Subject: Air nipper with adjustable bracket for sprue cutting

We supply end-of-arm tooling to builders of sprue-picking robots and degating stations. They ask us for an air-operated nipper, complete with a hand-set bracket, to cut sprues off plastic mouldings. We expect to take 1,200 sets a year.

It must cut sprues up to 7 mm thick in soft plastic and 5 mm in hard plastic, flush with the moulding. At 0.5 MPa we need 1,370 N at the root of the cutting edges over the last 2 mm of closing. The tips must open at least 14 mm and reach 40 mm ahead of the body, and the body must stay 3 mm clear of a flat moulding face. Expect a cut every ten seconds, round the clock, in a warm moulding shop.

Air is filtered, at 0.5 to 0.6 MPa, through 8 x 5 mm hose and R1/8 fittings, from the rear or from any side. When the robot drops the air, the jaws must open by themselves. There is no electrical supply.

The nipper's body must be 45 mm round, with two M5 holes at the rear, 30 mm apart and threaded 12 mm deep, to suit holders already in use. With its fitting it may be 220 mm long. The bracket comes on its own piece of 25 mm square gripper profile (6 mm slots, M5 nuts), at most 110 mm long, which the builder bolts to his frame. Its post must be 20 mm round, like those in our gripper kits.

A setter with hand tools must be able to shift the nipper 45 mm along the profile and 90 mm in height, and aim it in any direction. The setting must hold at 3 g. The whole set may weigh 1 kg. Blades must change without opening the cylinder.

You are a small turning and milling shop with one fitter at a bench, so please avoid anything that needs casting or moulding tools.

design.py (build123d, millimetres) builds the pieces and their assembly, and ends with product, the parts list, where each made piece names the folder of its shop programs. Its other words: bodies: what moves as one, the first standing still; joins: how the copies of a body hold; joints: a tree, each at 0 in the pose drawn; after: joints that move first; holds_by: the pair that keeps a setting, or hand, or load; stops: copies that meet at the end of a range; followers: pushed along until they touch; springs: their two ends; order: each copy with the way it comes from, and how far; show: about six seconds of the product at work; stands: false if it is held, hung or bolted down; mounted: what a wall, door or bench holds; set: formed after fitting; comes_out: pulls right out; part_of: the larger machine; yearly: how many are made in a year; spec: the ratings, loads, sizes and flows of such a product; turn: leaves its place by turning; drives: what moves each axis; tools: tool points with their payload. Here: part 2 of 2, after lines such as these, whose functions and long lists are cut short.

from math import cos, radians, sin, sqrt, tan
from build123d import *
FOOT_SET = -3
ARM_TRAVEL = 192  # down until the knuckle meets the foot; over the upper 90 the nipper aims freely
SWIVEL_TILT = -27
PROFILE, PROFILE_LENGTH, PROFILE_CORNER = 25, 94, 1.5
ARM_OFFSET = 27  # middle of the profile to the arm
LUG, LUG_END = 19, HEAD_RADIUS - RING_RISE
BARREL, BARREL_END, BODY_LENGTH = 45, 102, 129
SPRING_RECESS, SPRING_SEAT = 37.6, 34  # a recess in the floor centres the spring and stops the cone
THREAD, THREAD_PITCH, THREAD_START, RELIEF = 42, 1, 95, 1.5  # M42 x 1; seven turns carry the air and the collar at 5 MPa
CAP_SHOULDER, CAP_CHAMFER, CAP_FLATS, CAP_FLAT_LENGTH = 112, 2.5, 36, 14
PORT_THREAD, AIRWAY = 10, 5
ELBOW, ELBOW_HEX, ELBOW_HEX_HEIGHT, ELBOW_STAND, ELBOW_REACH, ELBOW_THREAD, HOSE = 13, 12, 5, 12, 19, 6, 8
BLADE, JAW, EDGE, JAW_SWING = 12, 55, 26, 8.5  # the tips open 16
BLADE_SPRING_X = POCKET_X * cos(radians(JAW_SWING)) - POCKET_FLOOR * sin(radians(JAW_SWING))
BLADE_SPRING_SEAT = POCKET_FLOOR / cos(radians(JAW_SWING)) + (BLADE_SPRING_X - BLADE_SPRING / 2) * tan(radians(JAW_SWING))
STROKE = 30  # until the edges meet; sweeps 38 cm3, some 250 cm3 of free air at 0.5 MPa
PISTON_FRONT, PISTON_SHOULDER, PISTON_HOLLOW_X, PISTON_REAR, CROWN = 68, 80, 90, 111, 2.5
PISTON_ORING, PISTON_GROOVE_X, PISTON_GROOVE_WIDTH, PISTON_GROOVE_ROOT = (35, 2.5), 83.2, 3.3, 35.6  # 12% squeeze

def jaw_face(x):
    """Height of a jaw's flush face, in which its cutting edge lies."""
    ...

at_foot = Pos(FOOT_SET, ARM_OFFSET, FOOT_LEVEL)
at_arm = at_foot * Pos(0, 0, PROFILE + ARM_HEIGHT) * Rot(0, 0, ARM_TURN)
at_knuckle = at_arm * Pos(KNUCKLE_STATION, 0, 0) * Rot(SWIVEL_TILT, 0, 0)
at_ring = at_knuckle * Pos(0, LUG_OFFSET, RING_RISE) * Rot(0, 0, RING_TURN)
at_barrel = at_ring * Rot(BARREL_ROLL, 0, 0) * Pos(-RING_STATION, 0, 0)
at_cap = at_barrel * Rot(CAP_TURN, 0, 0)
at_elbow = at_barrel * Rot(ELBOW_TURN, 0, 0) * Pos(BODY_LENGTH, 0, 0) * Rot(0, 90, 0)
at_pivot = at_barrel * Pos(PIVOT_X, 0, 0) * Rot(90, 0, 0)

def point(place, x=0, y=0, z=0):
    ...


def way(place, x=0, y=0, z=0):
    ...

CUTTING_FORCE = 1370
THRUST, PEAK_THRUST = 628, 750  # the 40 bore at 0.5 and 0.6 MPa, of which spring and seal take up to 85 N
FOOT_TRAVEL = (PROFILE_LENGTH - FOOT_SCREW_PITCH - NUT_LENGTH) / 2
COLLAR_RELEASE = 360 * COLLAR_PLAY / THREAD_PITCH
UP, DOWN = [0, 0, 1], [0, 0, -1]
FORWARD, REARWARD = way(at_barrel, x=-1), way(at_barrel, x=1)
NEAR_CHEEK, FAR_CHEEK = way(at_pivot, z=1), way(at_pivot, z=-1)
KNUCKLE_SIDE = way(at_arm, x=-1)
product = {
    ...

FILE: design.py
    "joints": [
        {"name": "foot slide", "type": "slide", "on": "profile", "moves": "foot", "at": point(at_foot, y=-ARM_OFFSET), "axis": [1, 0, 0],
         "range": [-FOOT_TRAVEL - FOOT_SET, FOOT_TRAVEL - FOOT_SET], "holds_by": ["Slot nut-1", "Profile-1"]},
        # The arm turns all round without a stop
        {"name": "arm", "type": "turn-slide", "on": "foot", "moves": "arm", "at": point(at_foot, z=PROFILE), "axis": UP,
         "range": {"slide": [-ARM_TRAVEL, 0], "turn": [-180, 180]}, "comes_out": True, "holds_by": ["Foot-1", "Arm-1"]},
        # The working range is 90 each way from upright; loosened, it swings on until barrel or ring meets the arm
        {"name": "swivel", "type": "hinge", "on": "arm", "moves": "knuckle", "at": point(at_knuckle), "axis": way(at_arm, x=1),
         "range": [-90 - SWIVEL_TILT, 90 - SWIVEL_TILT], "holds_by": ["Friction washer-1", "Knuckle-1"]},
        {"name": "ring turn", "type": "hinge", "on": "knuckle", "moves": "ring", "at": point(at_ring, z=LUG_END), "axis": way(at_ring, z=1),
         "holds_by": ["Knuckle-1", "Ring-1"]},
        # Loosened, the barrel turns all round, and the catch screw in its groove keeps it from sliding out
        {"name": "barrel roll", "type": "hinge", "on": "ring", "moves": "barrel", "at": point(at_ring), "axis": REARWARD,
         "holds_by": ["Ring-1", "Barrel-1"]},
        # Within the first turn the side inlet points any way. The rest opens the cylinder for service: the seal vents while three turns still hold.
        {"name": "inlet turn", "type": "screw", "on": "barrel", "moves": "cap", "at": point(at_barrel, BARREL_END), "axis": REARWARD,
         "pitch": THREAD_PITCH, "range": [0, 360 * (BARREL_END - THREAD_START) / THREAD_PITCH], "comes_out": True,
         "after": {"collar lock": COLLAR_RELEASE}, "holds_by": ["Collar-1", "Barrel-1"]},
        # Once the cap is turned, the collar is run forward onto the barrel again and jammed
        {"name": "collar lock", "type": "screw", "on": "cap", "moves": "collar", "at": point(at_barrel, BARREL_END), "axis": REARWARD,
         "pitch": THREAD_PITCH, "range": [0, COLLAR_RELEASE], "holds_by": ["Collar-1", "Barrel-1"]},
        {"name": "elbow turn", "type": "hinge", "on": "cap", "moves": "elbow", "at": point(at_elbow, z=ELBOW_HEX_HEIGHT), "axis": REARWARD,
         "holds_by": "hand"},  # it swivels freely and follows the hose
        {"name": "piston", "type": "slide", "on": "barrel", "moves": "piston", "at": point(at_barrel, PISTON_GROOVE_X), "axis": FORWARD,
         "range": [0, STROKE]},
        {"name": "lower jaw", "type": "hinge", "on": "barrel", "moves": "lower jaw", "at": point(at_pivot), "axis": FAR_CHEEK, "range": [0, JAW_SWING]},
        {"name": "upper jaw", "type": "hinge", "on": "barrel", "moves": "upper jaw", "at": point(at_pivot), "axis": NEAR_CHEEK, "range": [0, JAW_SWING]},
    ],
    "stops": [
        # The end caps only keep the loosened foot from sliding off; a hard push drives them out
        {"joint": "foot slide", "at": -FOOT_TRAVEL - FOOT_SET, "between": ["Slot nut-1", "End cap-1"]},
        {"joint": "foot slide", "at": FOOT_TRAVEL - FOOT_SET, "between": ["Slot nut-2", "End cap-2"]},
        {"joint": "piston", "at": 0, "between": ["Piston-1", "Rear cap-1"]},
        # The edges meet here. The tails then spring and press them together, and the barrel's floor takes the blow of a snapping sprue
        {"joint": "piston", "at": STROKE, "between": ["Cam cone-1", "Front blade-1"]},
        {"joint": "collar lock", "at": 0, "between": ["Collar-1", "Barrel-1"]},
        {"joint": "collar lock", "at": COLLAR_RELEASE, "between": ["Collar-1", "Rear cap-1"]},
        {"joint": "arm.slide", "at": -ARM_TRAVEL, "between": ["Knuckle-1", "Foot-1"]},
    ],
    "followers": [
        {"joint": "lower jaw", "between": ["Front blade-1", "Cam cone-1"], "toward": -1},
        {"joint": "upper jaw", "between": ["Rear blade-1", "Cam cone-1"], "toward": -1},
    ],
    "springs": [
        {"copy": "Return spring-1", "from": ["barrel", point(at_barrel, SPRING_SEAT)], "to": ["piston", point(at_barrel, PISTON_SHOULDER)]},
        {"copy": "Blade spring-1", "from": ["upper jaw", point(at_pivot, BLADE_SPRING_X, -BLADE_SPRING_SEAT)],
         "to": ["lower jaw", point(at_pivot, BLADE_SPRING_X, BLADE_SPRING_SEAT)]},
    ],
    "drives": [{"joint": "piston", "by": ["Barrel-1", "Piston-1"], "rated": THRUST, "peak": PEAK_THRUST, "speed": 250, "brake": False}],
    "tools": [{"on": "Front blade-1", "at": point(at_pivot, EDGE / 2 - JAW, 0, jaw_face(EDGE / 2 - JAW)), "payload_kg": 0}],
    "order": [
        # Three screws come with their washers captive
        *[{"group": f"{screw} and washer", "steps": [{"put": [screw]}, {"put": [washer], "from": tip, "travel": 40}]}
          for screw, washer, tip in (("Foot screw-1", "Foot washer-1", UP), ("Foot screw-2", "Foot washer-2", UP),
                                     ("Swivel screw-1", "Swivel washer-1", way(at_arm, x=1)))],
        {"group": "foot set", "steps": [
            {"put": ["Foot-1"]},
            {"put": ["@Foot screw-1 and washer"], "from": DOWN, "travel": 25},
            {"put": ["Slot nut-1"], "from": UP, "travel": 30},
            {"put": ["@Foot screw-2 and washer"], "from": DOWN, "travel": 25},
            {"put": ["Slot nut-2"], "from": UP, "travel": 30},
        ]},
        {"put": ["Profile-1"]},
        {"put": ["@foot set"], "from": [-1, 0, 0], "travel": 70},  # slid on with its nuts started, then tightened
        {"put": ["End cap-1"], "from": [-1, 0, 0], "travel": 15},
        {"put": ["End cap-2"], "from": [1, 0, 0], "travel": 15},
        {"group": "post", "steps": [
            {"put": ["Arm-1"]},
            {"put": ["Spring pin-1", "Spring pin-2"], "from": KNUCKLE_SIDE, "travel": 30},
            {"put": ["Friction washer-1"], "from": KNUCKLE_SIDE, "travel": 15},
        ]},
        {"put": ["@post"], "from": UP, "travel": 35},
        {"put": ["Pinch screw-1", "Pinch screw-2"], "from": [0, 1, 0], "travel": 25},
        {"put": ["Knuckle-1"], "from": KNUCKLE_SIDE, "travel": 20},
        {"put": ["Ring-1"], "from": way(at_ring, z=1), "travel": 35},
        {"put": ["@Swivel screw-1 and washer"], "from": KNUCKLE_SIDE, "travel": 55},
        {"group": "plunger", "steps": [
            {"put": ["Piston-1"]},
            {"put": ["Cam cone-1"], "from": FORWARD, "travel": 35},
            {"put": ["Piston seal-1"], "from": REARWARD, "travel": 40},
        ]},
        {"group": "closure", "steps": [
            {"put": ["Rear cap-1"]},
            {"put": ["Collar-1"], "from": FORWARD, "travel": 35},
            {"put": ["Cap seal-1"], "from": FORWARD, "travel": 15},
            {"put": ["Port plug-1"], "from": way(at_cap, z=1), "travel": 15},
        ]},
        {"group": "blade set", "steps": [
            {"put": ["Rear blade-1"]},
            {"put": ["Front blade-1"], "from": NEAR_CHEEK, "travel": 20},
            {"put": ["Hollow rivet-1"], "from": NEAR_CHEEK, "travel": 20},
            {"put": ["Blade spring-1"], "from": NEAR_CHEEK, "travel": 20},  # squeezed, with the tails spread wide
        ]},
        {"group": "nipper", "steps": [
            {"put": ["Barrel-1"]},
            {"put": ["Cheek bush-1"], "from": NEAR_CHEEK, "travel": 20},
            {"put": ["Cheek bush-2"], "from": FAR_CHEEK, "travel": 20},
            {"put": ["Return spring-1"], "from": REARWARD, "travel": 80},
            {"put": ["@plunger"], "from": REARWARD, "travel": 50},  # the skirt is in the bore before the seal reaches the thread
            {"put": ["@closure"], "from": REARWARD, "travel": 35},  # pushed in against the spring, then screwed home
            {"put": ["@blade set"], "from": FORWARD, "travel": 80},
            {"put": ["Pivot pin-1"], "from": NEAR_CHEEK, "travel": 45},
            {"put": ["Pivot washer-1"], "from": FAR_CHEEK, "travel": 20},
            {"put": ["Pivot nut-1"], "from": FAR_CHEEK, "travel": 20},
        ]},
        {"put": ["@nipper"], "from": FORWARD, "travel": 80},
        {"put": ["Catch screw-1"], "from": way(at_ring, y=-1), "travel": 20},
        {"put": ["Elbow stem-1", "Elbow body-1"], "from": REARWARD, "travel": 20},
        {"put": ["Ring screw-1"], "from": way(at_ring, y=-1), "travel": 40},
    ],
    "show": [
        {"move": {"foot slide": 20, "arm.slide": -15, "arm.turn": -25}, "seconds": 1.2},
        {"move": {"swivel": 25, "ring turn": 20, "barrel roll": -30}, "seconds": 1.2},
        {"move": {"piston": STROKE}, "seconds": 0.6},
        {"move": {"piston": 0}, "seconds": 0.5},
        {"move": {"foot slide": 0, "arm.slide": 0, "arm.turn": 0, "swivel": 0, "ring turn": 0, "barrel roll": 0}, "seconds": 1.4},
        {"move": {"piston": STROKE}, "seconds": 0.6},
        {"move": {"piston": 0}, "seconds": 0.5},
    ],
    "stands": False,
    "mounted": ["Profile-1"],
    "part_of": "end-of-arm tooling of a sprue-cutting robot",
    "spec": {
        "grams": 930,
        "mates": [["Rear cap-1", "G1/8"], ["Rear cap-1", "M5"]],  # Rp 1/8 takes G1/8 and sealed R1/8 fittings
        "work": [{"drive": "piston", "by": "fluid", "out": "lower jaw", "travel": JAW_SWING, "newtons": CUTTING_FORCE * (JAW - EDGE), "rated": THRUST}],
        "loads": [{"in": "Barrel-1", "bar": 6}, {"in": "Rear cap-1", "bar": 6}, {"joint": "piston", "newtons": PEAK_THRUST}],
        "flows": [{"of": "air", "bar": 6, "in": point(at_elbow, 0, -ELBOW_REACH / 2, ELBOW_STAND),
                   "out": point(at_barrel, CAP_SHOULDER + 2), "bore": AIRWAY}],
    },
}
